**To:** Design office
**Subject:** Kick-off, watch movement cufflink

Gift shops and jewellers ask us for a cufflink with a real, running, hand-wound watch movement on show. It is an ornament and tells no time, but the wearer should see it tick all day. Please design the whole cufflink, movement included: no supplier will commit to complete movements of this size for the life of the range.

**Volume and cost**
- 20,000 cufflinks a year, sold in pairs.
- Works cost no more than 60 euros a cufflink.

**Head**
- No more than 22 mm across and 7.5 mm high.
- The winding crown may stand out by up to 2.5 mm.
- Nothing in the movement may stand above the rim, where it would catch a sleeve.

**Weight**
- No more than 17 g, or the cuff sags.

**On the cuff**
- Passes buttonholes 12 to 15 mm long and doesn't slip back through them.
- Can be closed on a cuff 5 mm thick.
- Stays put both open and closed, and changes over with 1 to 6 N of finger force.
- Holds against a 50 N pull between head and cuff.

**Running**
- At least 24 hours from full wind.
- Full wind in no more than 10 turns of the crown.

**Wear**
- Indoors, on dry cuffs. It need not be waterproof.
- No more than 0.05 % lead in metal that the skin can touch, and nickel release within the jewellery limit (EN 1811).

**Our means**
We cast, press, turn, mill, broach, bend wire, solder, engrave, enamel, set stones, harden, polish and plate in house. Outside we can use moulders, glass cutters, laser shops, spring makers and the watch trade's component suppliers.

---

## What the brief comes down to

The head holds a complete lever movement in 7.5 mm of height, and the back must survive a 50 N pull. The loads inside the movement are tiny: I plan on a mainspring that slips at about 3 N·mm. So the back is a strength problem, and the movement is one of fits and space.

The movement shows no time, so I leave out the hand-setting work. The stem only winds, and a small coil spring is enough to hold its clutch in mesh.

## Fitting a movement into 20 mm

| Choice | Option | Result |
|---|---|---|
| Middle of the movement | Second wheel | Barrel teeth reach 4.68 + 4.11 = 8.79 mm from the centre, which leaves 0.1 mm of wall in a 17.8 mm plate. A 22 mm head has room, but adds about 1.0 g of cup and 1.5 g of plate: 17.5 g |
| | **Fourth wheel** | The barrel moves in to 4.41 mm; the head stays at 20 mm and the cufflink at 15 g |
| Front | Glass | 1 mm of glass on the rim makes the head 7.6 mm high, with more parts to pay for |
| | **Open** | 6.6 mm high; dust can enter |
| Toggle springs | On one side of the pivot | Thinner, but the shell's holes always carry the spring load |
| | **On both sides** | The forces balance; the bar grows to 4.5 mm thick |
| Cup | Drawn from sheet | Its bore and ledge must still be turned |
| | **Turned from bar** | Bore and rim come true in one chucking |

The height adds up from the back: a 1.2 mm floor, 0.7 mm for the stem's latch, and 4.7 mm from the plate's underside to the rim. Using the full 7.5 mm for a thicker floor would add π × 10² × 0.9 mm³ of brass, or 2.4 g, and break the weight limit.

The plate is 17.8 mm across in a 17.9 mm bore and rests on a ledge. The crown is 2.5 mm long and needs 0.1 mm behind it. On the cup's outside it would stand out 2.6 mm, so I sink it into the wall; it then stands out 2.2 mm.

## A day's running from eight turns

The barrel has 66 teeth and drives a 12-leaf pinion. From there 64:8, 60:8 and 70:7 give 600:1 to the escape wheel. At 18,000 beats an hour the second wheel turns once an hour and the barrel once in 5.5 hours.

A spring of 0.075 × 215 mm makes about 12.3 coils against the drum's wall and 17.5 on the arbor. That is 5.2 turns, or about 28 hours. The winding pinion has 19 teeth and the ratchet wheel 29, so full wind takes 5.2 × 29/19 = 7.9 turns. A 12-tooth pinion would need 12.6. At full wind the spring's bridle slips and spares the teeth.

The train runs in jewels with 0.05 mm of end play. Wheel teeth and leaves together fill 2.62 of the 3.14 modules of pitch, which leaves backlash for small errors in the centres. Shock bearings protect the balance's thin pivots.

A detent pin in the stem's groove stops the crown from being pulled out. Pushing a release pin from the front lowers it. It must drop 0.16 mm, and the cup's floor stops the latch after 0.3 mm.

## A bar that snaps both ways

The toggle is 16.2 mm long, so it can't fall back through a 15 mm buttonhole when it lies crosswise. In line, the section at the pivot fits a box of 4.2 × 7.0 mm. Half its girth is 11.2 mm, which passes a 12 mm slit.

The toggle's end swings on an 8.3 mm radius. With the pivot 13.5 mm behind the cup, 5.2 mm stays free for the cuff.

The pivot is a fixed 1.5 mm square. Two pairs of leaf springs clamp its flats, so the bar rests every 90 degrees. Turning it spreads the leaves by 0.27 mm a side and raises their force from about 12 to 27 N. I estimate 3 N at the tip. At 27 N each leaf carries 13.5 N over 12.4 mm: 42 N·mm on 0.039 mm³, or about 1,070 N/mm². Full-hard 301 may yield at 965, so the strip must be ordered in a harder temper, of at least 1,500 N/mm² tensile strength, and the snap tested for life.

At 50 N each end of the pin carries 25 N at 0.85 mm from the middle of the post's arm: 21 N·mm on 0.56 mm³, or 38 N/mm². The post's flat is soldered over 2 × 4 mm, which gives 50/8 = 6 N/mm².

## Flat parts first, for the sake of 60 euros

Most of the movement is flat, so at 20,000 a year I blank it from strip and mill only where height matters. Plated brass replaces solid silver. Jewels, screws, shock bearings, mainspring and hairspring come from the watch trade, and their seats follow catalogue sizes.

| Pieces | Material | Process and what it asks |
|---|---|---|
| Cup | Brass C260, chromed over white bronze | Turned; post seat and stem hole milled |
| Post | Phosphor bronze, 1.2 mm, chromed over white bronze | Stamped and folded; 1 mm inner bend radius |
| Pivot pin | Stainless 304 | Cut from drawn square wire, riveted in |
| Toggle shell, strip | Stainless 304, 0.3 and 0.5 mm | Stamped; tabs folded at assembly |
| Toggle springs | Stainless spring steel 301 | Stamped from hard strip |
| Plate, bridges, cock | Brass C260; plate nickel plated, bridges and cock gilded over white bronze | Blanked, milled except for the flat pallet bridge; jewel seats shaved |
| Crown | Brass C260, chromed over white bronze | Turned from fluted rod |
| Stem, clutch, click | Stainless 420 | Milled and turned, hardened |
| Winding pinion, crown and ratchet wheels | Stainless 420, 0.3 mm | Blanked with their teeth, hardened |
| Barrel, cover, roller | Brass C360 | Turned from free-cutting bar |
| Barrel arbor | Steel 11SMnPb30, nickel plated | Left soft, because its screw cuts the thread |
| Train wheels | Brass C260, 0.15 mm | Blanked with a plain rim; teeth cut true to the bore |
| Escape wheel | Spring steel 301, 0.15 mm | As the train wheels; polished |
| Pinions, staff, pallet arbor | Stainless 420 | Turned from wire, the pinions' leaves broached; hardened, polished |
| Fork, regulator, stud carrier, setting lever | Spring steel 301 | Blanked from hard strip |
| Balance | Brass C260, gilded | Blanked; bore shaved |

## Order of assembly

1. Press jewels and shock bearings into plate, bridges and cock. Press the wheels onto their pinions, and close the barrel over its spring.
2. Fit the latch under the plate. Lay winding pinion, clutch and clutch spring in their cradles.
3. Stand in barrel, escape wheel, second wheel and fork; fit the pallet bridge.
4. Hang balance and hairspring on the upturned cock, and fit them as one.
5. Add the third and fourth wheels, then the train bridge and barrel bridge. Fit click, crown wheel and ratchet wheel.
6. Separately, solder post to cup, plate them, and rivet and close the toggle.
7. Seat the movement dry and push in the stem, which turns it into line. Then put epoxy at the plate's edge.

## Check against the brief

| Target | Verdict |
|---|---|
| 22 mm across, 7.5 mm high | Met: 20 and 6.6 mm |
| Crown out by 2.5 mm | Met: 2.2 mm |
| Nothing above the rim | Met: the heads of the two wheel screws lie at least 0.225 mm below it at nominal sizes. A rim 0.2 mm lower would save 0.1 g but leave only 0.025 mm, which tolerances in series would use up. Gauge the first samples |
| 17 g | Met: 15 g |
| Buttonholes of 12 to 15 mm | Met: 11.2 mm half girth, 16.2 mm bar |
| Cuff 5 mm thick | Met: 5.2 mm at the tightest point of the swing |
| Stays put; 1 to 6 N | To be tested; estimate 3 N |
| 50 N pull | The pin is low by calculation: 38 N/mm², where soft 304 yields at about 205. The solder isn't shown yet: its 6 N/mm² leaves out peel, as the post's arms pull 1.6 mm outside the flat's edges. Work that out and pull-test the joint; the 0.3 mm shell is to be tested, as its holes lie close to its bends |
| 24 hours | To be tested; 28 hours by calculation |
| 10 turns | Met: 7.9 |
| Lead | C260, phosphor bronze and the white bronze bath are bought lead-free. Barrel, cover, roller and arbor are leaded but lie out of a finger's reach, beneath bridges, a screw head or the balance; have this reading of the limit confirmed |
| Nickel release | To be tested, above all on the toggle, as stainless 304 holds nickel. Nickel plating commonly fails this limit and can irritate skin, and thin chrome is porous, so it would not seal in a post of nickel silver. So the post is of phosphor bronze, and the bridges and cock, which a finger can touch, are gilded. White bronze, not nickel, lies beneath the gold and beneath the chrome of post, cup and crown, to keep the metal below from tarnishing. The gold adds cost, and the post needs its own strength test |
| 60 euros | Not costed; bought parts, our own pieces and assembly time must be added up before release. Flat blanks, plated brass, the open front and the missing hand-setting work serve it |

Weak spots that remain:

- The closed toggle stands at least 11 mm behind the cup, so a thin cuff hangs loosely.
- A sideways push strains the solder far more than a pull. With the head held, 20 N on the toggle, 14 mm from the solder, gives about 105 N/mm² on the flat alone. This stays open and needs a test; if the joint gives way, the post must get a longer flat.
- The pivot pin and shell are both stainless and could gall, so the toggle is greased.
- Jewels, stud and roller have 0.01 mm press fits, which need gauged parts.
- The balance is free to 310 degrees each way. With a strong spring and fresh oil it could knock at full wind; the cure is a thinner spring.
- The epoxy makes the movement hard to take out for repair.

design.py (build123d, millimetres) builds the pieces and their assembly, and ends with product, the parts list, where each made piece names the folder of its shop programs. Its other words: bodies: what moves as one, the first standing still; joins: how the copies of a body hold; joints: a tree, each at 0 in the pose drawn; flexible: thin and springy; stops: copies that meet at the end of a range; couples: gears, screws, belts and cables; followers: pushed along until they touch; springs: their two ends; order: each copy with the way it comes from, and how far; show: about six seconds of the product at work; stands: false if it is held, hung or bolted down; mounted: what a wall, door or bench holds; pushed: stays until it is moved on; yearly: how many are made in a year; spec: the ratings, loads, sizes and flows of such a product. Part 1 of 2:

FILE: design.py
"""Watch movement cufflink: a hand-wound lever movement, bridge side out, in a polished cup on a toggle post."""
from math import acos, atan2, cos, degrees, dist, radians, sin, tan

from build123d import *


def polar(r, angle, about=(0, 0)):
    return about[0] + r * cos(radians(angle)), about[1] + r * sin(radians(angle))


def heading(a, b):
    return degrees(atan2(b[1] - a[1], b[0] - a[0]))


def meet(a, ra, b, rb):
    """The point ra from a and rb from b, on the right of the line from a to b."""
    d = dist(a, b)
    return polar(ra, heading(a, b) - degrees(acos((ra * ra + d * d - rb * rb) / (2 * ra * d))), a)


def centres(mesh):
    return mesh[0] * (mesh[1] + mesh[2]) / 2


def in_mesh(turn, mesh, way):
    """How the second wheel of a mesh stands when the first stands at turn; way leads from the first to the second."""
    return way + 180 + (180 - (turn - way) * mesh[1]) / mesh[2]


# Fits
PLAY, FINE = 0.04, 0.01  # running fits, on the diameter; the second in jewels, with a drop of watch oil
TIGHT, SPRUNG, SNUG = 0.03, 0.05, 0.01  # press fits, on the diameter: brass wheels on the stubs of leaves; slit rings; jewels and pins in shaved holes
SHAKE, LEAD = 0.025, 0.04  # end play, at each end of an arbor; lead-in of what is pressed in

# Heights over the main plate's underside
RIM, BRIDGE_TOP, BARREL_BRIDGE_TOP, RING_Z, WINDING_Z, STEM_Z = 4.7, 4.2, 4, 4, 3.83, 2.2
FLOOR, STEP, PLATE_TOP, CEILING, COCK_UNDER, RECESS_Z, CLICK_Z = 0.8, 2.1, 3, 3.7, 3.5, 3.8, 3.5
BARREL_Z, SECOND_Z, THIRD_Z, FOURTH_Z = 1, 2.75, 3.1, 3.4
GUARD_Z, FORK_Z, BALANCE_Z, HAIRSPRING_Z = 1.5, 1.8, 2.8, 3.28

# Cup and crown
CUP_D, CUP_H, CUP_BORE, CUP_EDGE, CUP_LIP = 20, 6.6, 17.9, 0.3, 0.1
CUP_FLOOR, LEDGE_D, STEM_PASS_D = 1.2, 17, 1.9  # the floor stops the setting lever, and the stem runs clear of the wall
CROWN_SINK_D, CROWN_SINK_R = 3.6, 9.6
CROWN_D, CROWN_R, FLUTE_L, DOME_D, DOME_H = 3.4, 9.7, 1.3, 3.1, 1.2
FLUTES, FLUTE_D, FLUTE_DEPTH = 24, 0.34, 0.12
THREAD_D, THREAD_PITCH, THREAD_L, CROWN_HOLE_L = 1.6, 0.2, 1.6, 2

# Post and toggle, for a 12 to 15 mm buttonhole
POST_T, POST_W, POST_R, POST_END, SEAT_DEPTH, SEAT_L, SEAT_R, SOLDER_GAP = 1.2, 4, 1, 0.3, 0.5, 5.7, 0.6, 0.05
PIVOT_DROP = 13.5  # the toggle swings clear of a cuff 5 thick
PIN_SIDE, PIN_R, PIN_HOLE_D, RIVET_D, RIVET_H = 1.5, 0.1, 2.1, 2.4, 0.3
SHELL_T, SHELL_R, TOGGLE_W, TOGGLE_PLAY = 0.3, 0.3, 3.8, 0.1
SHELL_LIP, SHELL_FLOOR_L, SHELL_SLOPE, TAB_L = 1.7, 13.2, 70, 2
STRIP_T, STRIP_L, STRIP_NOTCH, LUG_L = 0.5, 16, 0.5, 4  # a lug on each wall keys the strip, which then props the shell's ends
# A greased pair of leaves on each side clamps two flats of the pin, so that the holes carry no spring load: 12 to 27 N a side, 3 N at the toggle's tip
LEAVES, LEAF_L, LEAF_W, LEAF_T, LEAF_FLAT, LEAF_R, LEAF_FREE = 2, 12.4, 2.6, 0.3, 4.4, 2, 3  # the flat stays on the pin wherever a leaf lies

# Meshes: module, teeth of the first wheel, teeth of the second. Second to escape wheel 600 : 1, 18,000 beats an hour
BARREL_MESH, SECOND_MESH, THIRD_MESH, FOURTH_MESH = (0.12, 66, 12), (0.08, 64, 8), (0.0825, 60, 8), (0.07, 70, 7)
RATCHET_MESH, WINDING_MESH = (0.19, 29, 21), (0.19, 21, 19)
# Tooth forms, in modules: thickness, addendum, dedendum, radius of the ogive, tip land
WHEEL_TOOTH, LEAF_TOOTH = (1.57, 1.25, 1.2, 2.2, 0.3), (1.05, 0.6, 1.7, 0.7, 0.3)
WINDING_TOOTH, THIN_TOOTH = (1.35, 0.9, 1.2, 2, 0.55), (1.05, 0.75, 1.4, 1.5, 0.4)

# Axes
FOURTH = (0, 0)
BARREL, BALANCE = (-1.85, -4), (-2.5, 4.15)
THIRD = polar(centres(THIRD_MESH), -31)
ESCAPE = polar(centres(FOURTH_MESH), 34.5)
SECOND = meet(BARREL, centres(BARREL_MESH), THIRD, centres(SECOND_MESH))
CROWN_WHEEL = polar(centres(RATCHET_MESH), 131, BARREL)
FORK_WAY, PALLET_SPAN = heading(ESCAPE, BALANCE), 2.75
PALLET = polar(PALLET_SPAN, FORK_WAY, ESCAPE)

# Bought parts
JEWEL, LARGE_JEWEL, JEWEL_H = (0.9, 0.14), (1.1, 0.26), 0.4  # outside, hole
SHOCK_D, SHOCK_LIP_D, SHOCK_LIP_H, SHOCK_WELL_D, CAP_D = 2, 2.15, 0.06, 1.55, 0.9
SHOCK_SHANK_D, SHOCK_HOLE, SHOCK_HOLE_L, SHOCK_GUARD_D = 1.4, 0.1, 0.12, 0.36  # under a blow the jewels give, and the staff's shank lands in the guard bore
# Hardened screws that cut their own thread, as no tap is so small
SCREW_D, WHEEL_SCREW_D, PILOT_D, WHEEL_PILOT_D, SCREW_HOLE, CORE_BORE = 0.7, 0.8, 0.6, 0.7, 0.75, 0.85  # S0.7 and S0.8, whose pitch is a quarter of the diameter
BRIDGE_SCREW, SHORT_SCREW, WHEEL_SCREW = (1.35, 0.3, SCREW_D, 1.8), (1.35, 0.2, SCREW_D, 1.2), (2.1, 0.32, WHEEL_SCREW_D, 1.1)  # head across, head high, thread, length
SCREW_SLOT, SINK_D, SINK_H, JEWEL_SINK = 0.16, 1.55, 0.33, 0.06

# Main plate and bridges
PLATE_D, BRIDGE_R, BEVEL = 17.8, 8.55, 0.25
PEG_H, COLLAR_D, PEG_D, PEG_PLAY = 0.3, 1.25, 0.8, 0.02  # collars and steady pins that locate the bridges
TRAIN_SCREWS = [(6.35, 3.8), (6.35, -3.8)]
BARREL_SCREWS = [(-6.75, -3.05), (1.75, -7.45)]
COCK_SCREW, COCK_PEGS = (2.25, 6), [(0.55, 7.8), (3.9, 4.3)]
PALLET_SCREWS = [polar(2.75, a, BALANCE) for a in (55, 222)]
PALLET_PEGS = [polar(2.6, a, BALANCE) for a in (30, 262)]
BARREL_ROOM, SECOND_ROOM, WHEEL_ROOM, BALANCE_ROOM, ESCAPE_ROOM, ROLLER_ROOM, PINION_ROOM = 4.18, 2.75, 2.72, 3.85, 2.5, 1.35, 1  # radii, mostly
MIDDLE_ROOM, PALLET_ROOM, BANKING_W = 3.6, (3.3, 1.8), 0.85
WINDOW, WINDOW_D = (-3.95, 5.8), 2.1
BALANCE_BAY = [BALANCE, (-9, 4.5), (-9, 9.5), (-0.2, 9.5), (-0.3, 6)]
BARREL_BRIDGE_EDGE = [(-9, 4.4), (-5, 3.1), (-2.6, -0.3), FOURTH, (1.15, -3.6), (1, -4.65), (4.2, -8.7), (-9, -9)]  # the wheels' recesses run out over its inner edge
TRAIN_BRIDGE_EDGE = [(6.1, 6.5), (4.45, 3), (1.45, 2.3), (0.65, 1.35), (-1.75, 0.45), (1.85, -2.85), (1.4, -4.7), (4.7, -8.6), (10, -9), (10, 7)]
TRAIN_BRIDGE_ROUNDS = [0.3, 0.3, 1, 1, 0.9, 0.9, 1, 0.3, 0.3, 0.3]
CASING_NOTCH, CASING_NOTCH_D = (9.35, 1.55), 2.9
COCK_EDGE = [(-0.2, 9), (-0.3, 6.6), (-1.9, 4.8), (-1.9, 2.67), (1, 3.95), (4.2, 3.45), (6.3, 7.3), (4, 10)]
COCK_HEAD_R, COCK_STEP_R, PALLET_BRIDGE_R, PALLET_BRIDGE_ARC = 1.6, 1.95, (1.85, 3.7), (222, 440)
MARKS, MARK_DEPTH = [((-0.15, 5.65), (0.5, 5.9)), ((0.3, 5.45), (0.05, 6.1)), ((0.62, 4.05), (0.62, 4.75))], 0.08  # fast and slow

# Winding; places along the stem count from the middle of the movement
STEM_PILOT_D, STEM_SEAT_D, STEM_HOLE_D, STEM_NECK_D, SQUARE = 0.6, 0.8, 1, 0.6, 0.6  # holes, but for the stem's own neck
STEM_TIP, CLUTCH_ROOM_R, PINION_R, SLOT_R, RELEASE_R, NECK_L, STEM_COLLAR_R = 4.3, 4.95, 6.8, 7.12, 7.75, 0.55, 8.93
STEM_POINT_D, STEM_POINT_L, STEM_CONE_L, STEM_MOUTH_D = 0.2, 0.25, 0.1, 1.25  # a point and cones lead the stem through plate, pinion and clutch
CLUTCH_D, CLUTCH_L, DOG_H, DOG_FOOT, DOG_GAP, DOG_LEAD, TONGUE_W, CLUTCH_ROOM_W = 1.5, 0.8, 0.32, 0.3, 0.8, 4, 0.6, 1.7
COIL_D, COIL_WIRE, COIL_FREE = 1.2, 0.1, 1.6  # a coil takes the yoke's place, as there are no hands to set
SLOT_W, SLOT_L, SLOT_BRIDGE_L, SLOT_TOP_L, SLOT_STEP_Z = 0.85, 4.8, 4.4, 3.2, 3.85  # for the winding pinion
SLOT_FLOOR, CRADLE_Z = 0.2, 1.4  # while the stem is out, pinion and clutch lie on these floors, 0.05 under their places
WINDING_T, CORE_D, CROWN_RECESS_R, RATCHET_RECESS_R, RECESS_NECK = 0.3, 1.5, 2.32, 3.08, 4.1
RELEASE, RELEASE_D, DETENT_D, DETENT_HOLE_D = (-RELEASE_R, -1.2), 0.65, 0.51, 0.55  # both pins slide in the plate, which takes a pull on the crown
DIMPLE_D, DIMPLE_H = 0.4, 0.12  # in the release pin's head, for the point that pushes it
LEVER_W, LEVER_T, LEVER_HOLE_D = 1.1, 0.2, 0.4
LEVER_SCREW, LATCH_TIP, LATCH_W, LATCH_T, LATCH_R = (-1.8, 0.9), (-6.7, -0.6), 2, 0.2, 4  # a flat leaf that the lever springs aside: 1.3 N at rest, 2.5 N to free the stem
CLICK, CLICK_PIVOT_D, CLICK_PIVOT_L, CLICK_GAP_AT = polar(3, 196, BARREL), 0.5, 0.45, 177
CLICK_EDGE = [(0.24, 1.11), (-0.3, 1.17), (-0.6, 0.4), (-0.35, -0.55), (0.5, -0.95), (1.2, -0.92), (1.3, -0.66), (0.5, -0.36)]
CLICK_ROUNDS = [0.02, 0.1, 1, 0.8, 1, 0.1, 0.1, 0.45]
BEAK = [CLICK_EDGE[0], CLICK_EDGE[1], (-0.54, 0.55), (-0.11, 0.62), (0.21, 1.01)]
CLICK_BAY, CLICK_BAY_W = [polar(3, 171, BARREL), polar(2.85, 199, BARREL), polar(2.3, 221, BARREL)], 1.55
HAIRPIN, HAIRPIN_WAY, HAIRPIN_ROOM = polar(3, 305, BARREL), 159.5, (4, 1.1)
HAIRPIN_WIRE, HAIRPIN_LEGS, HAIRPIN_BEND, HAIRPIN_FREE = 0.2, (2, 3.75), 184, -3  # it is bent less far than it sits, and so opens against the click's tail

# Barrel
DRUM_D, DRUM_BORE, DRUM_H, DRUM_FLOOR, BARREL_FACE, COVER_D, COVER_TIGHT = 7.55, 6.7, 1.5, 0.2, 0.3, 6.9, 0.02
ARBOR_FOOT_D, ARBOR_LOW_D, ARBOR_CORE_D, ARBOR_HIGH_D, ARBOR_TOP_D, ARBOR_FLATS, ARBOR_HOLE_L = 0.9, 1.3, 2.6, 2, 1.6, 1.3, 1.6
HOOK_R, HOOK_H, HOOK_AT, RELIEF_R, RELIEF_D, EYE_H, EYE_END = 1.42, 0.4, 16, 1.4, 0.8, 0.5, 60
MAINSPRING_T, MAINSPRING_H, MAINSPRING_TURNS = 0.075, 1, 15  # 215 mm long: 5 turns of the barrel, 28 hours
BRIDLE_T, BRIDLE_ARC = 0.1, (-15, 315)  # presses on the drum and slips at about 3 N mm, so that overwinding strips no teeth

# Train and escapement
THIN, PIVOT_L, NECK_D, SECOND_NECK_D = 0.15, 0.28, 0.36, 0.46
SECOND_BORE, WHEEL_BORE, ESCAPE_BORE, FORK_BORE = 0.9, 0.5, 0.45, 0.45
SPOKES, SPOKE_W, WHEEL_HUB_D, WHEEL_RIM = 4, 0.32, 1.6, 0.38
ESCAPE_TEETH, LOCK_R, HEEL_R, ESCAPE_ROOT_R, CLUB, TOOTH_LEAN, TOOTH_FOOT = 15, 2.24, 2.3, 1.75, 3, 7.5, 7.5  # the last three in degrees
PALLET_AT, PALLET_HALF, DRAW, UNLOCK, LET_OFF, BANK = 30, 3.3, 17, 3, 6.2, 8  # degrees; DRAW counts from the wheel's radius and gives 11 to 15 at the lock
STONE_L, STONE_OUT, STONE_H, CHEEK, ARM_W, FORK_HUB_D = 1.05, 0.45, 0.25, 0.2, 0.45, 0.78
LEVER_NECK_W, FORK_HEAD_R, FORK_L, NOTCH_W, NOTCH_L, HORN = 0.46, 1.6, 2.04, 0.45, 0.27, 0.12
GUARD_L, GUARD_W, GUARD_POINT = 2.2, 0.3, 0.2
IMPULSE_R, IMPULSE_D, ROLLER_D, SAFETY_D, ROLLER_NECK_D, ROLLER_BORE = 0.6, 0.4, 1.9, 1.04, 0.76, 0.46
ROLLER_Z, SAFETY_H, ROLLER_NECK_H, ROLLER_H = 1.45, 0.2, 0.5, 0.95

# Balance
BALANCE_D, BALANCE_RIM, BALANCE_T, BALANCE_ARM, BALANCE_HUB_D, BALANCE_BORE = 7.25, 0.3, 0.3, 0.45, 1.3, 0.6
STAFF_HUB_D, STAFF_SHANK_D, STAFF_PIVOT_L, STAFF_CONE_L, STAFF_NOSE = 0.9, 0.3, 0.14, 0.12, 0.015  # the ends keep a small flat, so that the balance doesn't knock when it lies face up
COLLET_D, COLLET_BORE, COLLET_H = 1.1, 0.4, 0.3
HAIRSPRING_T, HAIRSPRING_H, HAIRSPRING_TURNS, HAIRSPRING_R, DOG_LEG = 0.015, 0.1, 12, 1.8, (310, 275)
STUD_R, STUD_AT, STUD_D, STUD_COLLAR_D, STUD_HEAD_D, STUD_BORE = 2.3, 172, 0.75, 1.2, 1, 0.5
RING_D, RING_SLIT, LOBE_D, LOBE_NECK = 3, 0.2, 1.5, 1.15
INDEX_SWING, INDEX_PEG_AT, INDEX_PEG_R, INDEX_PEG_D = 20, 125, 1.32, 0.54  # a peg in the ring's gap ends the swing
INDEX_AT, INDEX_L, INDEX_W, CURB_STEP, CURB_D, CURB_SEAT_D = 235, 2.9, 0.65, 0.21, 0.36, 0.22

# Worked out
CUP_Z = RIM - CUP_H
SHELL_BACK, STRIP_TOP = SHELL_LIP + SHELL_T, SHELL_LIP + STRIP_T
TAB_CORNER = SHELL_FLOOR_L / 2 + (STRIP_TOP + SHELL_BACK) / tan(radians(SHELL_SLOPE))
FLAP_W = TOGGLE_W - 2 * (SHELL_T + SHELL_R)
POST_L, POST_ARM = PIVOT_DROP + SEAT_DEPTH, (TOGGLE_W + POST_T) / 2 + TOGGLE_PLAY
LEAF_RISE = SHELL_LIP - PIN_SIDE / 2 - LEAVES * LEAF_T
LEAF_BEND = degrees(atan2(LEAF_RISE, (LEAF_L - LEAF_FLAT) / 2))
SPRING_Z = BARREL_Z + DRUM_H / 2
TOGGLE_Z = TAB_CORNER - (SHELL_R + SHELL_T / 2) / tan(radians(SHELL_SLOPE / 2)) + SHELL_R + SHELL_T
BASE = TOGGLE_Z + PIVOT_DROP - CUP_Z
WINDING_TOP = WINDING_Z + WINDING_T + SHAKE
CLUTCH_R = PINION_R - CLUTCH_L - 2 * SHAKE
HAIRPIN_R = (HAIRPIN_ROOM[1] - HAIRPIN_WIRE) / 2
DETENT = (-RELEASE_R, 0)
LATCH_ROOT = LEVER_SCREW[0] - SHORT_SCREW[0] / 2 - LATCH_T
LATCH_BEND = degrees(atan2(LEVER_T, LATCH_ROOT + RELEASE_R - LEVER_W / 2))
SHOCK_H, STAFF_PIVOT_D = RING_Z - COCK_UNDER, SHOCK_HOLE - FINE
CURBS = [(STUD_R - CURB_STEP, 0), (STUD_R + CURB_STEP, 0)]
RATCHET_TURN = CLICK_GAP_AT + 180 / RATCHET_MESH[1]
CROWN_WHEEL_TURN = in_mesh(RATCHET_TURN, RATCHET_MESH, heading(BARREL, CROWN_WHEEL))
WINDING_WAY = heading(CROWN_WHEEL, (-PINION_R - WINDING_T / 2, 0))
PINION_TURN = in_mesh(CROWN_WHEEL_TURN, WINDING_MESH, WINDING_WAY) - WINDING_WAY - 180
ESCAPE_TURN = FORK_WAY + 29.9  # a tooth lies on the entry pallet
FOURTH_TURN = 113
PLATE_HOLES = [([*TRAIN_SCREWS, *BARREL_SCREWS, COCK_SCREW, *PALLET_SCREWS, LEVER_SCREW], PILOT_D), ([DETENT], DETENT_HOLE_D), ([RELEASE], RELEASE_D), ([BARREL], ARBOR_FOOT_D)]
PLATE_SEATS = [([THIRD, FOURTH, ESCAPE, PALLET], JEWEL[0] - SNUG), ([SECOND], LARGE_JEWEL[0] - SNUG), ([BALANCE], SHOCK_SHANK_D - SNUG)]
BRIDGE_SEATS = [([THIRD, FOURTH, ESCAPE], JEWEL[0] - SNUG), ([SECOND], LARGE_JEWEL[0] - SNUG)]


def arbor(jewel, neck, steps, top=CEILING):
    """Steps (diameter, from, to) of an arbor with a pivot at each end; steps lists (diameter, to) between them."""
    low, high = FLOOR + SHAKE, top - SHAKE
    return stack(low - PIVOT_L, [(jewel[1] - FINE, low), *steps, (neck, high), (jewel[1] - FINE, high + PIVOT_L)])


def stack(z, steps):
    """Steps (diameter, from, to), one on the other from z; a cone has a pair of diameters."""
    return [(d, start, end) for (d, end), start in zip(steps, [z] + [end for _, end in steps])]


def tip_d(module, count, form):
    return module * (count + 2 * form[1])


def leaves_d(mesh):
    return tip_d(mesh[0], mesh[2], LEAF_TOOTH)


# Turned pieces; pivots are hardened and polished, as they are too thin to grind
SECOND_PINION = arbor(LARGE_JEWEL, SECOND_NECK_D, [(SECOND_NECK_D, BARREL_Z), (leaves_d(BARREL_MESH), SECOND_Z), (SECOND_BORE + TIGHT, SECOND_Z + THIN)])
THIRD_PINION = arbor(JEWEL, NECK_D, [(NECK_D, BARREL_Z), (leaves_d(SECOND_MESH), THIRD_Z), (WHEEL_BORE + TIGHT, THIRD_Z + THIN)])
FOURTH_PINION = arbor(JEWEL, NECK_D, [(NECK_D, STEP), (leaves_d(THIRD_MESH), FOURTH_Z), (WHEEL_BORE + TIGHT, FOURTH_Z + THIN)])
ESCAPE_PINION = arbor(JEWEL, NECK_D, [(NECK_D, FORK_Z), (ESCAPE_BORE + SNUG, FORK_Z + THIN), (leaves_d(FOURTH_MESH), FOURTH_Z + THIN + 2 * SHAKE)])
PALLET_ARBOR = arbor(JEWEL, NECK_D, [(NECK_D, GUARD_Z), (FORK_BORE + SNUG, GUARD_Z + THIN), (FORK_HUB_D - THIN, FORK_Z), (FORK_BORE + SNUG, FORK_Z + THIN)], STEP)
STAFF = stack(SHAKE, [(STAFF_PIVOT_D, SHAKE + STAFF_PIVOT_L), ((STAFF_PIVOT_D, STAFF_SHANK_D), SHAKE + STAFF_PIVOT_L + STAFF_CONE_L), (STAFF_SHANK_D, ROLLER_Z),
              (ROLLER_BORE + SNUG, ROLLER_Z + ROLLER_H), (STAFF_HUB_D, BALANCE_Z), (BALANCE_BORE + SNUG, BALANCE_Z + BALANCE_T), (COLLET_BORE + SNUG, COCK_UNDER - 4 * SHAKE),
              (STAFF_SHANK_D, RING_Z - SHAKE - STAFF_PIVOT_L - STAFF_CONE_L), ((STAFF_SHANK_D, STAFF_PIVOT_D), RING_Z - SHAKE - STAFF_PIVOT_L), (STAFF_PIVOT_D, RING_Z - SHAKE)])  # its ends run on the cap jewels

ROLLER = stack(0, [(SAFETY_D, SAFETY_H), (ROLLER_NECK_D, SAFETY_H + ROLLER_NECK_H), (ROLLER_D, ROLLER_H)])

BARREL_ARBOR = stack(FLOOR / 2, [(ARBOR_FOOT_D - PLAY, FLOOR + SHAKE), (ARBOR_LOW_D - PLAY, BARREL_Z + DRUM_FLOOR + SHAKE), (ARBOR_CORE_D, BARREL_Z + DRUM_H - DRUM_FLOOR - SHAKE),
                     (ARBOR_HIGH_D - PLAY, PLATE_TOP - SHAKE), (ARBOR_TOP_D - PLAY, WINDING_Z + WINDING_T - SHAKE)])
STEM = stack(STEM_TIP, [((STEM_POINT_D, STEM_PILOT_D - PLAY), STEM_TIP + STEM_POINT_L), (STEM_PILOT_D - PLAY, CLUTCH_ROOM_R + 2 * SHAKE),
             ((STEM_PILOT_D - PLAY, STEM_SEAT_D - PLAY), CLUTCH_ROOM_R + 2 * SHAKE + STEM_CONE_L), (STEM_SEAT_D - PLAY, SLOT_R),
             ((STEM_SEAT_D - PLAY, STEM_HOLE_D - PLAY), SLOT_R + STEM_CONE_L), (STEM_HOLE_D - PLAY, RELEASE_R - NECK_L / 2), (STEM_NECK_D, RELEASE_R + NECK_L / 2),
             (STEM_HOLE_D - PLAY, STEM_COLLAR_R), (THREAD_D, CROWN_R + THREAD_L), (THREAD_D - 2 * THREAD_PITCH, CROWN_R + CROWN_HOLE_L)])  # the crown is tightened on the plain tip
RELEASE_PIN = stack(-LEVER_T, [(LEVER_HOLE_D + SNUG, 0), (RELEASE_D - PLAY, PLATE_TOP - SHAKE), (RELEASE_D - 2 * PLAY, BARREL_BRIDGE_TOP)])
DETENT_PIN = stack(-LEVER_T, [(LEVER_HOLE_D + SNUG, 0), (DETENT_D, STEM_Z - STEM_NECK_D / 2 - SHAKE)])
STUD = stack(HAIRSPRING_Z - SHAKE, [(STUD_D, RING_Z), (STUD_COLLAR_D, RING_Z + THIN), (STUD_HEAD_D, RING_Z + 2 * THIN - LEAD), ((STUD_HEAD_D, STUD_HEAD_D - 2 * LEAD), RING_Z + 2 * THIN)])  # the collar sets the spring's height
CURB_PIN = stack(HAIRSPRING_Z - 2 * SHAKE, [((CURB_D / 2, CURB_D), HAIRSPRING_Z + SHAKE), (CURB_D, RING_Z), (CURB_SEAT_D + SNUG, RING_Z + THIN)])  # the points lead the hairspring in
COVER = stack(0, [((COVER_D - LEAD, COVER_D + COVER_TIGHT), LEAD), (COVER_D + COVER_TIGHT, DRUM_FLOOR)])
CORE = stack(0, [(CORE_D - PLAY, WINDING_TOP - RECESS_Z)])
UP, DOWN = (Align.CENTER, Align.CENTER, Align.MIN), (Align.CENTER, Align.CENTER, Align.MAX)
CUT, KEEP = Mode.SUBTRACT, Mode.INTERSECT


# Sketches and features that several pieces share
def diameters(d):
    return d if isinstance(d, tuple) else (d, d)


def turned(steps, bore=0, nose=0):
    corners = [(d / 2, z) for size, *ends in steps for d, z in zip(diameters(size), ends)]
    with BuildPart() as piece:
        with BuildSketch(Plane.XZ):
            Polygon((bore / 2, steps[0][1]), *dict.fromkeys(corners), (bore / 2, steps[-1][2]), align=None)
        revolve(axis=Axis.Z)
        if nose:
            fillet([piece.edges().sort_by(Axis.Z)[end] for end in (0, -1)], nose)
    return piece.part


def drilled(places, d, low, high):
    """Cuts upright holes in the part that is being built."""
    with Locations(*[(*place, low) for place in places]):
        Cylinder(d / 2, high - low, align=UP, mode=CUT)


def discs(*circles, mode=Mode.ADD):
    for centre, r in circles:
        with Locations(centre):
            Circle(r, mode=mode)


def link(a, b, width, mode=Mode.ADD):
    SlotCenterPoint(((a[0] + b[0]) / 2, (a[1] + b[1]) / 2), b, width, mode=mode)


def rounded(points, radii):
    with BuildSketch() as outline:
        Polygon(*points, align=None)
        for point, r in zip(points, radii):
            fillet(outline.vertices().sort_by_distance((*point, 0))[0], r)
    return outline.sketch


def teeth(module, count, form):
    """Watch teeth: radial flanks under an ogive."""
    thick, addendum, dedendum, ogive, land = (module * size for size in form)
    r = module * count / 2
    half, tip = degrees(thick / 2 / r), degrees(land / 2 / r)
    with BuildLine() as tooth:
        RadiusArc(polar(r, -half), polar(r + addendum, -tip), -ogive)
        Line(polar(r + addendum, -tip), polar(r + addendum, tip))
        RadiusArc(polar(r + addendum, tip), polar(r, half), -ogive)
        Polyline(polar(r, half), polar(r - dedendum, half), polar(r - dedendum, 360 / count - half), polar(r, 360 / count - half))
    with BuildSketch() as wheel:
        make_face([edge for place in PolarLocations(0, count) for edge in (place * tooth.line).edges()])
    return wheel.sketch


def crossings(r):
    """The windows between a wheel's spokes."""
    with BuildSketch() as windows:
        Circle(r)
        Circle(WHEEL_HUB_D / 2, mode=CUT)
        with PolarLocations(r / 2, SPOKES):
            Rectangle(r, SPOKE_W, mode=CUT)
        fillet(windows.vertices(), THIN / 2)
    return windows.sketch


def coil(path, t):
    """A flat spiral of thickness t through (radius, angle) points, three to an arc."""
    sides = [[polar(r + side, a) for r, a in path] for side in (-t / 2, t / 2)]
    with BuildSketch() as spiral:
        with BuildLine():
            for side in sides:
                for k in range(0, len(path) - 1, 2):
                    ThreePointArc(*side[k:k + 3])
            for end in (0, -1):
                Line(sides[0][end], sides[1][end])
        make_face()
    return spiral.sketch


def bent(points, t, r):
    """The section of a strip along a line with bends of inner radius r."""
    with BuildSketch() as strip:
        with BuildLine():
            FilletPolyline(*points, radius=r + t / 2)
        trace(line_width=t)
    return strip.sketch


def bevel(top):
    """The ring that the bevel takes off a bridge's outer edge."""
    with BuildPart() as ring:
        with BuildSketch(Plane.XZ):
            Polygon((BRIDGE_R - 2 * BEVEL, top + BEVEL), (BRIDGE_R + BEVEL, top - 2 * BEVEL), (BRIDGE_R + BEVEL, top + BEVEL), align=None)
        revolve(axis=Axis.Z)
    return ring.part


def screw_seats(places, top):
    drilled(places, SCREW_HOLE, PLATE_TOP, top)
    drilled(places, SINK_D, top - SINK_H, top)


def stone(side):
    """Corners of the entry (1) or exit (-1) pallet about the fork's axis, which points along x; the first two bound its impulse face."""
    def corner(r, angle, swing):
        tip = polar(r, side * PALLET_AT + angle, (-PALLET_SPAN, 0))
        return Vector(*tip).rotate(Axis.Z, -side * swing)
    lock, let_off = corner(LOCK_R, PALLET_HALF, UNLOCK), corner(HEEL_R, -PALLET_HALF, -LET_OFF)
    way = Vector(*polar(1, side * PALLET_AT + PALLET_HALF - DRAW))
    return [lock, let_off, let_off + way * (STONE_L - (let_off - lock).dot(way)), lock + way * STONE_L]


# Case and cuff fitting
def make_cup():
    with BuildPart() as cup:
        with Locations((0, 0, CUP_Z)):
            Cylinder(CUP_D / 2, CUP_H, align=UP)
        fillet(cup.edges().filter_by(GeomType.CIRCLE), CUP_EDGE)
        drilled([FOURTH], CUP_BORE, 0, RIM)
        chamfer(cup.faces().sort_by(Axis.Z)[-1].inner_wires()[0].edges(), CUP_LIP)
        drilled([FOURTH], LEDGE_D, CUP_Z + CUP_FLOOR, 0)
        with Locations(Location((-CROWN_SINK_R, 0, STEM_Z), (0, -90, 0))):
            Cylinder(CROWN_SINK_D / 2, CROWN_D, align=UP, mode=CUT)
            Cylinder(STEM_PASS_D / 2, CROWN_D, mode=CUT)
        with BuildSketch(Plane.XY.offset(CUP_Z)):  # seat of the post
            RectangleRounded(POST_W + SOLDER_GAP, SEAT_L, SEAT_R)
        extrude(amount=SEAT_DEPTH, mode=CUT)
    return cup.part


def crown_section():
    with BuildSketch() as section:
        Circle(CROWN_D / 2)
        with PolarLocations((CROWN_D + FLUTE_D) / 2 - FLUTE_DEPTH, FLUTES):
            Circle(FLUTE_D / 2, mode=CUT)
    return section.sketch


def make_crown():
    with BuildPart() as crown:
        extrude(crown_section(), FLUTE_L)
        with BuildSketch(Plane.XZ):
            with BuildLine():
                RadiusArc((DOME_D / 2, FLUTE_L), (0, FLUTE_L + DOME_H), -(DOME_D ** 2 / 8 / DOME_H + DOME_H / 2))
                Polyline((0, FLUTE_L + DOME_H), (0, FLUTE_L), (DOME_D / 2, FLUTE_L))
            make_face()
        revolve(axis=Axis.Z)
        drilled([FOURTH], THREAD_D, 0, CROWN_HOLE_L - 1.5 * THREAD_PITCH)
        drilled([FOURTH], THREAD_D - THREAD_PITCH, 0, CROWN_HOLE_L)
    return crown.part


def make_post():
    with BuildPart() as post:
        with BuildSketch(Plane.YZ):
            add(bent([(-POST_ARM, POST_L + POST_W), (-POST_ARM, POST_T / 2), (POST_ARM, POST_T / 2), (POST_ARM, POST_L + POST_W)], POST_T, POST_R))
        extrude(amount=POST_W, both=True)
        with BuildSketch(Plane.XZ):
            link((0, 0), (0, POST_L + POST_END), POST_W)
            with Locations((0, POST_L)):
                Rectangle(PIN_SIDE + PLAY, PIN_SIDE + PLAY, mode=CUT)
        extrude(amount=2 * POST_ARM, both=True, mode=KEEP)
    return post.part


def make_pivot_pin():
    grip = 2 * POST_ARM + POST_T
    with BuildPart() as pin:
        with BuildSketch():
            RectangleRounded(PIN_SIDE, PIN_SIDE, PIN_R)
        extrude(amount=grip / 2, both=True)
        with Locations((0, 0, (grip + RIVET_H) / 2), (0, 0, -(grip + RIVET_H) / 2)):
            Cylinder(RIVET_D / 2, RIVET_H)
        fillet([pin.edges().sort_by(Axis.Z)[end] for end in (0, -1)], RIVET_H / 2)
    return pin.part


def shell_end(closed):
    """The middle line of the shell's bevelled end and its tab, folded over the strip or still straight."""
    foot, corner = (SHELL_FLOOR_L / 2, SHELL_T / 2 - SHELL_BACK), (TAB_CORNER, STRIP_TOP + SHELL_T / 2)
    curl = (SHELL_R + SHELL_T / 2) * (2 / tan(radians(SHELL_SLOPE / 2)) - radians(180 - SHELL_SLOPE))
    return [foot, corner, (TAB_CORNER - TAB_L, corner[1])] if closed else [foot, polar(TAB_L - curl, SHELL_SLOPE, corner)]


def make_toggle_shell(closed=True):
    half, floor, wall, knee = shell_end(closed), SHELL_T / 2 - SHELL_BACK, (TOGGLE_W - SHELL_T) / 2, SHELL_T + SHELL_R - SHELL_BACK
    with BuildPart() as shell:
        with BuildSketch(Plane.XZ):
            add(bent([(-x, z) for x, z in half[::-1]] + half, SHELL_T, SHELL_R))
        extrude(amount=FLAP_W / 2, both=True)
        with BuildSketch(Plane.YZ):
            add(bent([(-wall, 0), (-wall, floor), (wall, floor), (wall, 0)], SHELL_T, SHELL_R))
        extrude(amount=SHELL_FLOOR_L / 2 - 2 * SHELL_T, both=True)
        with BuildSketch(Plane.XZ.offset(wall), Plane.XZ.offset(-wall)):
            with Locations((0, knee)):
                Trapezoid(STRIP_L, SHELL_LIP - knee, SHELL_SLOPE, rotation=180, align=(Align.CENTER, Align.MAX))
                Rectangle(LUG_L, STRIP_TOP - knee, align=(Align.CENTER, Align.MIN))
        extrude(amount=SHELL_T / 2, both=True)
        with BuildSketch(Plane.XZ):
            Circle(PIN_HOLE_D / 2)
        extrude(amount=TOGGLE_W, both=True, mode=CUT)
    return shell.part


def make_toggle_strip():
    with BuildPart() as strip:
        with BuildSketch():
            RectangleRounded(STRIP_L, TOGGLE_W, SHELL_T / 2)
            with GridLocations(STRIP_L, 0, 2, 1):
                RectangleRounded(2 * STRIP_NOTCH, FLAP_W + TOGGLE_PLAY, SHELL_T / 2, mode=CUT)
            with GridLocations(0, TOGGLE_W, 1, 2):
                Rectangle(LUG_L + PLAY, 2 * SHELL_T + TOGGLE_PLAY, mode=CUT)
        extrude(amount=STRIP_T)
    return strip.part


def make_toggle_spring():
    half = [(LEAF_FLAT / 2, LEAF_T / 2), (LEAF_L / 2, LEAF_RISE + LEAF_T / 2)]
    with BuildPart() as leaf:
        with BuildSketch(Plane.XZ):
            add(bent([(-x, z) for x, z in half[::-1]] + half, LEAF_T, LEAF_R))
        extrude(amount=LEAF_W / 2, both=True)
    return leaf.part


# Frame of the movement
def pinion_slot(length):
    with BuildSketch() as slot, Locations((SLOT_W / 2 - SLOT_R, 0)):
        SlotOverall(length, SLOT_W, rotation=90)
    return slot.sketch


def make_main_plate():
    with BuildPart() as plate:
        Cylinder(PLATE_D / 2, PLATE_TOP, align=UP)
        with BuildSketch(Plane.XY.offset(STEP)):
            discs((BALANCE, BALANCE_ROOM), (SECOND, SECOND_ROOM), (FOURTH, MIDDLE_ROOM))
            Polygon(*BALANCE_BAY[::-1], align=None)
        extrude(amount=PLATE_TOP, mode=CUT)
        with BuildSketch(Plane.XY.offset(FLOOR)):
            discs((BARREL, BARREL_ROOM), (ESCAPE, ESCAPE_ROOM), (BALANCE, ROLLER_ROOM), (WINDOW, WINDOW_D / 2), (SECOND, PINION_ROOM), (THIRD, PINION_ROOM), (FOURTH, PINION_ROOM))
            link(PALLET, BALANCE, BANKING_W)  # its walls are the fork's bankings
            with Locations(PALLET):
                SlotCenterToCenter(*PALLET_ROOM, rotation=FORK_WAY + 90)
        extrude(amount=PLATE_TOP, mode=CUT)
        with BuildSketch(Plane.XY.offset(CRADLE_Z)), Locations((-CLUTCH_ROOM_R, 0)):
            RectangleRounded(SLOT_R - CLUTCH_ROOM_R, CLUTCH_ROOM_W, SLOT_W / 2, align=(Align.MAX, Align.CENTER))
        extrude(amount=PLATE_TOP, mode=CUT)
        extrude(Pos(Z=SLOT_FLOOR) * pinion_slot(SLOT_L), PLATE_TOP, mode=CUT)
        for places, d, z in ((TRAIN_SCREWS + BARREL_SCREWS, COLLAR_D, PLATE_TOP), (COCK_PEGS, PEG_D, PLATE_TOP), (PALLET_PEGS, PEG_D, STEP)):
            with Locations(*[(*place, z) for place in places]):
                Cylinder((d - PEG_PLAY) / 2, PEG_H, align=UP)
        for places, d in PLATE_HOLES + PLATE_SEATS:
            drilled(places, d, 0, PLATE_TOP + PEG_H)
        for d, end in ((STEM_HOLE_D, PINION_R), (STEM_PILOT_D, STEM_TIP - THIN)):
            with Locations(Location((-end, 0, STEM_Z), (0, -90, 0))):
                Cylinder(d / 2, PLATE_D / 2, align=UP, mode=CUT)
        with Locations(Location((-PLATE_D / 2, 0, STEM_Z), (0, 90, 0))):
            Cone(STEM_MOUTH_D / 2, 0, STEM_MOUTH_D / 2, align=UP, mode=CUT)
    return plate.part


def barrel_bridge_blank():
    with BuildSketch() as blank:
        Polygon(*BARREL_BRIDGE_EDGE[::-1], align=None)
        Circle(BRIDGE_R, mode=KEEP)
        discs((BALANCE, BALANCE_ROOM), (FOURTH, WHEEL_ROOM), (THIRD, WHEEL_ROOM), mode=CUT)
        fillet(blank.vertices(), THIN)
    return blank.sketch


def make_barrel_bridge():
    with BuildPart() as bridge:
        with BuildSketch(Plane.XY.offset(PLATE_TOP)):
            add(barrel_bridge_blank())
        extrude(amount=BARREL_BRIDGE_TOP - PLATE_TOP)
        add(bevel(BARREL_BRIDGE_TOP), mode=CUT)
        with BuildSketch(Plane.XY.offset(RECESS_Z)):
            discs((BARREL, RATCHET_RECESS_R), (CROWN_WHEEL, CROWN_RECESS_R))
            link(BARREL, CROWN_WHEEL, RECESS_NECK)
        extrude(amount=RIM, mode=CUT)
        with BuildSketch(Plane.XY.offset(CLICK_Z)):
            link(*CLICK_BAY[:2], CLICK_BAY_W)
            link(*CLICK_BAY[1:], CLICK_BAY_W)
            link(HAIRPIN, polar(HAIRPIN_ROOM[0], HAIRPIN_WAY, HAIRPIN), HAIRPIN_ROOM[1])
        extrude(amount=RIM, mode=CUT)
        for length, top in ((SLOT_BRIDGE_L, SLOT_STEP_Z), (SLOT_TOP_L, RIM)):
            extrude(pinion_slot(length), top, mode=CUT)
        screw_seats(BARREL_SCREWS, BARREL_BRIDGE_TOP)
        drilled(BARREL_SCREWS, COLLAR_D, PLATE_TOP, PLATE_TOP + PEG_H + PEG_PLAY)
        for place, d in ((BARREL, ARBOR_TOP_D), (CROWN_WHEEL, WHEEL_PILOT_D), (CLICK, CLICK_PIVOT_D), (RELEASE, RELEASE_D)):
            drilled([place], d, PLATE_TOP, RIM)
    return bridge.part


def train_bridge_blank():
    with BuildSketch() as blank:
        add(rounded(TRAIN_BRIDGE_EDGE, TRAIN_BRIDGE_ROUNDS))
        Circle(BRIDGE_R, mode=KEEP)
        discs((CASING_NOTCH, CASING_NOTCH_D / 2), mode=CUT)
    return blank.sketch

def make_train_bridge():
    with BuildPart() as bridge:
        with BuildSketch(Plane.XY.offset(PLATE_TOP)):
            add(train_bridge_blank())
        extrude(amount=BRIDGE_TOP - PLATE_TOP)
        add(bevel(BRIDGE_TOP), mode=CUT)
        with BuildSketch(Plane.XY.offset(PLATE_TOP)):  # room for the wheels
            discs((FOURTH, WHEEL_ROOM), (THIRD, WHEEL_ROOM), (ESCAPE, 2 * PINION_ROOM), (SECOND, 2 * PINION_ROOM))
        extrude(amount=CEILING - PLATE_TOP, mode=CUT)
        screw_seats(TRAIN_SCREWS, BRIDGE_TOP)
        drilled(TRAIN_SCREWS, COLLAR_D, PLATE_TOP, PLATE_TOP + PEG_H + PEG_PLAY)
        for places, d in BRIDGE_SEATS:
            drilled(places, d, CEILING, BRIDGE_TOP)
            with Locations(*[(*place, BRIDGE_TOP) for place in places]):
                Cone(0, d / 2 + JEWEL_SINK, d / 2 + JEWEL_SINK, align=DOWN, mode=CUT)
    return bridge.part

def cock_blank():
    with BuildSketch() as blank:
        Polygon(*COCK_EDGE, align=None)
        Circle(BRIDGE_R, mode=KEEP)
        fillet(blank.vertices(), THIN)
        discs((BALANCE, COCK_HEAD_R))
    return blank.sketch


def make_balance_cock():
    with BuildPart() as cock:
        with BuildSketch(Plane.XY.offset(PLATE_TOP)):
            add(cock_blank())
        extrude(amount=BRIDGE_TOP - PLATE_TOP)
        add(bevel(BRIDGE_TOP), mode=CUT)
        drilled([BALANCE], 2 * BALANCE_ROOM, PLATE_TOP, COCK_UNDER)
        drilled([BALANCE], 2 * COCK_STEP_R, RING_Z, BRIDGE_TOP)
        with Locations((*polar(INDEX_PEG_R, INDEX_PEG_AT, BALANCE), RING_Z)):
            Cylinder(INDEX_PEG_D / 2, THIN - SHAKE, align=UP)
        drilled([BALANCE], SHOCK_SHANK_D - SNUG, PLATE_TOP, BRIDGE_TOP)
        drilled(COCK_PEGS, PEG_D, PLATE_TOP, BRIDGE_TOP)
        screw_seats([COCK_SCREW], BRIDGE_TOP)
        for a, b in MARKS:
            with BuildSketch(Plane((*a, BRIDGE_TOP), x_dir=(0, 0, 1), z_dir=Vector(*b) - Vector(*a))):
                RegularPolygon(MARK_DEPTH, 4)
            extrude(amount=dist(a, b), mode=CUT)
    return cock.part


def make_pallet_bridge():
    (inner, outer), (start, end) = PALLET_BRIDGE_R, PALLET_BRIDGE_ARC
    with BuildPart() as bridge:
        with BuildSketch():
            with BuildLine(mode=Mode.PRIVATE) as middle:
                CenterArc(BALANCE, (inner + outer) / 2, start, end - start)
            SlotArc(middle.edge(), outer - inner)
        extrude(amount=JEWEL_H)
        for places, d in ((PALLET_SCREWS, SCREW_HOLE), (PALLET_PEGS, PEG_D), ([PALLET], JEWEL[0] - SNUG)):
            drilled(places, d, 0, JEWEL_H)
    return bridge.part


# Winding
def make_stem():
    with BuildPart() as stem:
        add(turned(STEM))
        with BuildSketch():
            Circle(STEM_HOLE_D)
            Rectangle(SQUARE - PLAY, SQUARE - PLAY, mode=CUT)
        extrude(amount=CLUTCH_R + CLUTCH_L, mode=CUT)
    return stem.part


def make_clutch():
    reach = CLUTCH_D / 2
    with BuildPart() as clutch:
        Cylinder(reach, CLUTCH_L, align=UP)
        for side in (-1, 1):  # two saw teeth
            with BuildSketch(Plane.XZ.offset(-side * DOG_GAP / 2)):
                Polygon((-side * DOG_FOOT, CLUTCH_L), (side * reach, CLUTCH_L), (side * reach, CLUTCH_L + DOG_H), align=None)
            extrude(amount=reach, dir=(0, side, 0))
        Cylinder(reach, CLUTCH_L + DOG_H, align=UP, mode=KEEP)
        Box(SQUARE, SQUARE, CLUTCH_L, align=UP, mode=CUT)
    return clutch.part


def make_clutch_spring():
    return turned(stack(0, [(COIL_D, CLUTCH_R - CLUTCH_ROOM_R)]), COIL_D - 2 * COIL_WIRE)


def make_winding_pinion():
    with BuildPart() as pinion:
        with BuildSketch():
            add(teeth(WINDING_MESH[0], WINDING_MESH[2], THIN_TOOTH))
            Circle(CLUTCH_D / 2 + PLAY, mode=CUT)
            Rectangle(CLUTCH_D + TONGUE_W, TONGUE_W)  # the two tongues that the clutch drives
            Circle(STEM_SEAT_D / 2, mode=CUT)
        extrude(amount=WINDING_T)
    return pinion.part


def make_setting_lever():
    with BuildPart() as lever:
        with BuildSketch():
            link(RELEASE, DETENT, LEVER_W)
            discs((RELEASE, LEVER_HOLE_D / 2), (DETENT, LEVER_HOLE_D / 2), mode=CUT)
        extrude(amount=LEVER_T)
    return lever.part


def latch_blank():
    with BuildSketch() as blank:
        link(LEVER_SCREW, LATCH_TIP, LATCH_W)
        discs((LEVER_SCREW, SCREW_HOLE / 2), mode=CUT)
    return blank.sketch


def make_setting_lever_spring():
    root = (LATCH_ROOT, -LATCH_T / 2)
    with BuildPart() as spring:
        with BuildSketch(Plane.XZ):
            add(bent([(0, -LATCH_T / 2), root, polar(RELEASE_R, 180 + LATCH_BEND, root)], LATCH_T, LATCH_R))
        extrude(amount=2 * LATCH_W, both=True)
        extrude(latch_blank(), LATCH_W, both=True, mode=KEEP)
    return spring.part


def make_detent_pin():
    return turned(DETENT_PIN)


def make_release_pin():
    with BuildPart() as pin:
        add(turned(RELEASE_PIN))
        with Locations((0, 0, BARREL_BRIDGE_TOP)):
            Cone(0, DIMPLE_D / 2, DIMPLE_H, align=DOWN, mode=CUT)
    return pin.part


def make_crown_wheel():
    with BuildPart() as wheel:
        with BuildSketch():
            add(teeth(*WINDING_MESH[:2], WINDING_TOOTH))
            Circle(CORE_D / 2, mode=CUT)
        extrude(amount=WINDING_T)
    return wheel.part


def make_crown_wheel_core():
    return turned(CORE, CORE_BORE)


def make_ratchet_wheel():
    with BuildPart() as wheel:
        extrude(teeth(*RATCHET_MESH[:2], WINDING_TOOTH), WINDING_T)
        with BuildSketch():
            Circle(ARBOR_TOP_D / 2)
            Rectangle(ARBOR_TOP_D, ARBOR_FLATS, mode=KEEP)
        extrude(amount=WINDING_T, mode=CUT)
    return wheel.part


def make_click():
    with BuildPart() as click:
        extrude(rounded(CLICK_EDGE, CLICK_ROUNDS), WINDING_Z + WINDING_T - CLICK_Z)
        with BuildSketch(Plane.XY.offset(RECESS_Z - CLICK_Z - SHAKE)):  # all but the beak passes under the ratchet wheel
            Circle(CLICK_BAY_W)
            Polygon(*BEAK, align=None, mode=CUT)
        extrude(amount=RIM, mode=CUT)
        Cylinder((CLICK_PIVOT_D - PLAY) / 2, CLICK_PIVOT_L, align=DOWN)
    return click.part


def make_click_spring():
    with BuildPart() as spring:
        with BuildLine() as path:
            short = Line((HAIRPIN_LEGS[0], -HAIRPIN_R), (0, -HAIRPIN_R))
            bend = JernArc(short @ 1, short % 1, HAIRPIN_R, -HAIRPIN_BEND)
            PolarLine(bend @ 1, HAIRPIN_LEGS[1], direction=bend % 1)
        with BuildSketch(Plane(short @ 0, z_dir=short % 0)):
            Circle(HAIRPIN_WIRE / 2)
        sweep(path=path.line)
    return spring.part


# Barrel and train; teeth and leaves are broached, as no hob is so fine
def make_barrel():
    with BuildPart() as barrel:
        extrude(teeth(*BARREL_MESH[:2], WHEEL_TOOTH), BARREL_FACE)
        Cylinder(DRUM_D / 2, DRUM_H, align=UP)
        drilled([FOURTH], DRUM_BORE, DRUM_FLOOR, DRUM_H)
        drilled([FOURTH], COVER_D, DRUM_H - DRUM_FLOOR, DRUM_H)
        drilled([FOURTH], ARBOR_LOW_D, 0, DRUM_H)
    return barrel.part


def make_barrel_cover():
    return turned(COVER, ARBOR_HIGH_D)


def make_barrel_arbor():
    top = BARREL_ARBOR[-1][2]
    with BuildPart() as arbor:
        add(turned(BARREL_ARBOR))
        with BuildSketch(Plane.XY.offset(WINDING_Z)):
            Circle(ARBOR_CORE_D)
            Rectangle(ARBOR_CORE_D, ARBOR_FLATS - PLAY, mode=CUT)
        extrude(amount=WINDING_T, mode=CUT)
        with BuildSketch(Plane.XY.offset(SPRING_Z)):  # hook for the mainspring's eye
            Polygon((0, 0), polar(HOOK_R, HOOK_AT), polar(ARBOR_CORE_D / 2, HOOK_AT + degrees(acos(ARBOR_CORE_D / 2 / HOOK_R))), align=None)
        extrude(amount=HOOK_H / 2, both=True)
        drilled([(RELIEF_R, 0)], RELIEF_D, BARREL_Z, PLATE_TOP)  # gives the hook its square face
        drilled([FOURTH], WHEEL_PILOT_D, top - ARBOR_HOLE_L, top)
    return arbor.part


def make_mainspring():
    inner, wall, count = (ARBOR_CORE_D + MAINSPRING_T) / 2, DRUM_BORE / 2 - BRIDLE_T, 6 * MAINSPRING_TURNS
    outer, (start, end) = wall - 2 * MAINSPRING_T / 3, BRIDLE_ARC
    with BuildPart() as spring:
        with BuildSketch():
            add(coil([(inner + (outer - inner) * k / count, 60 * k) for k in range(count + 1)], MAINSPRING_T))
            add(coil([(wall + BRIDLE_T / 2, a) for a in (start, (start + end) / 2, end)], BRIDLE_T))
            discs(((wall, 0), MAINSPRING_T))  # the bridle's weld
        extrude(amount=MAINSPRING_H / 2, both=True)
        with BuildSketch():  # the eye
            Polygon((0, 0), polar(wall, HOOK_AT), polar(wall, EYE_END), align=None)
            Circle(HOOK_R, mode=KEEP)
        extrude(amount=EYE_H / 2, both=True, mode=CUT)
    return spring.part


def train_wheel(mesh, bore):
    with BuildPart() as wheel:
        with BuildSketch():
            add(teeth(*mesh[:2], WHEEL_TOOTH))
            add(crossings(mesh[0] * mesh[1] / 2 - WHEEL_RIM), mode=CUT)
            Circle(bore / 2, mode=CUT)
        extrude(amount=THIN)
    return wheel.part


def train_pinion(mesh, steps):
    with BuildPart() as pinion:
        extrude(teeth(mesh[0], mesh[2], LEAF_TOOTH), RIM)
        add(turned([(d + PLAY * (d == leaves_d(mesh)), *ends) for d, *ends in steps], nose=LEAD), mode=KEEP)
    return pinion.part


def make_second_wheel():
    return train_wheel(SECOND_MESH, SECOND_BORE)


def make_third_wheel():
    return train_wheel(THIRD_MESH, WHEEL_BORE)


def make_fourth_wheel():
    return train_wheel(FOURTH_MESH, WHEEL_BORE)


def make_second_pinion():
    return train_pinion(BARREL_MESH, SECOND_PINION)


def make_third_pinion():
    return train_pinion(SECOND_MESH, THIRD_PINION)


def make_fourth_pinion():
    return train_pinion(THIRD_MESH, FOURTH_PINION)


def make_escape_pinion():
    return train_pinion(FOURTH_MESH, ESCAPE_PINION)


# Escapement and balance
def make_escape_wheel():
    tooth = [(ESCAPE_ROOT_R, TOOTH_LEAN), (LOCK_R, 0), (HEEL_R, CLUB), (ESCAPE_ROOT_R, TOOTH_LEAN + TOOTH_FOOT)]
    with BuildPart() as wheel:
        with BuildSketch():
            Polygon(*[polar(r, a + 360 * k / ESCAPE_TEETH) for k in range(ESCAPE_TEETH) for r, a in tooth], align=None)
            add(crossings(ESCAPE_ROOT_R - SPOKE_W), mode=CUT)
            Circle(ESCAPE_BORE / 2, mode=CUT)
        extrude(amount=THIN)
    return wheel.part


def make_pallet_fork():
    head = NOTCH_W / 2 + CHEEK
    half = [(0, LEVER_NECK_W / 2), (FORK_HEAD_R, LEVER_NECK_W / 2), (FORK_L - NOTCH_L, head), (FORK_L + HORN, head + HORN), (FORK_L + HORN, head), (FORK_L, NOTCH_W / 2), (FORK_L - NOTCH_L, NOTCH_W / 2)]
    with BuildPart() as fork:
        with BuildSketch():
            Polygon(*[(x, -y) for x, y in half], *half[::-1], align=None)
            Circle(FORK_HUB_D / 2)
            for _, _, a, b in (stone(1), stone(-1)):
                way = (b - a).normalized().rotate(Axis.Z, -90)
                back, depth = (a + b) / 2, STONE_L - STONE_OUT
                link((0, 0), tuple(back)[:2], ARM_W)
                with Locations(Location(back, heading((0, 0), tuple(way)))):
                    with Locations((CHEEK, 0)):
                        RectangleRounded(depth + CHEEK, (b - a).length + 2 * CHEEK, THIN / 2, align=(Align.MAX, Align.CENTER))
                    Rectangle(STONE_L, (b - a).length - SNUG, align=(Align.MAX, Align.CENTER), mode=CUT)
            Circle(FORK_BORE / 2, mode=CUT)
        extrude(amount=THIN)
    return fork.part


def make_guard_finger():
    with BuildPart() as guard:
        with BuildSketch():
            Polygon((0, -GUARD_W / 2), (GUARD_L - GUARD_POINT, -GUARD_W / 2), (GUARD_L, 0), (GUARD_L - GUARD_POINT, GUARD_W / 2), (0, GUARD_W / 2), align=None)
            Circle(FORK_HUB_D / 2)
            Circle(FORK_BORE / 2, mode=CUT)
        extrude(amount=THIN)
    return guard.part


def make_pallet_arbor():
    return turned(PALLET_ARBOR, nose=LEAD)


def make_pallet_stone(side):
    with BuildPart() as pallet:
        with BuildSketch():
            Polygon(*stone(side), align=None)
        extrude(amount=STONE_H / 2, both=True)
    return pallet.part


def make_balance_wheel():
    with BuildPart() as wheel:
        with BuildSketch():
            Circle(BALANCE_D / 2)
            Circle(BALANCE_D / 2 - BALANCE_RIM, mode=CUT)
            Rectangle(BALANCE_ARM, BALANCE_D - BALANCE_RIM)
            Circle(BALANCE_HUB_D / 2)
            Circle(BALANCE_BORE / 2, mode=CUT)
        extrude(amount=BALANCE_T)
    return wheel.part

def make_balance_staff():
    return turned(STAFF, nose=STAFF_NOSE)


def make_double_roller():
    with BuildPart() as roller:
        add(turned(ROLLER, ROLLER_BORE))
        drilled([(IMPULSE_R, 0)], IMPULSE_D, 0, ROLLER_H)  # the jewel's seat above, the passing hollow below
    return roller.part


def make_impulse_jewel():
    return turned(stack(FORK_Z - 2 * SHAKE, [(IMPULSE_D + SNUG, ROLLER_Z + ROLLER_H)]))
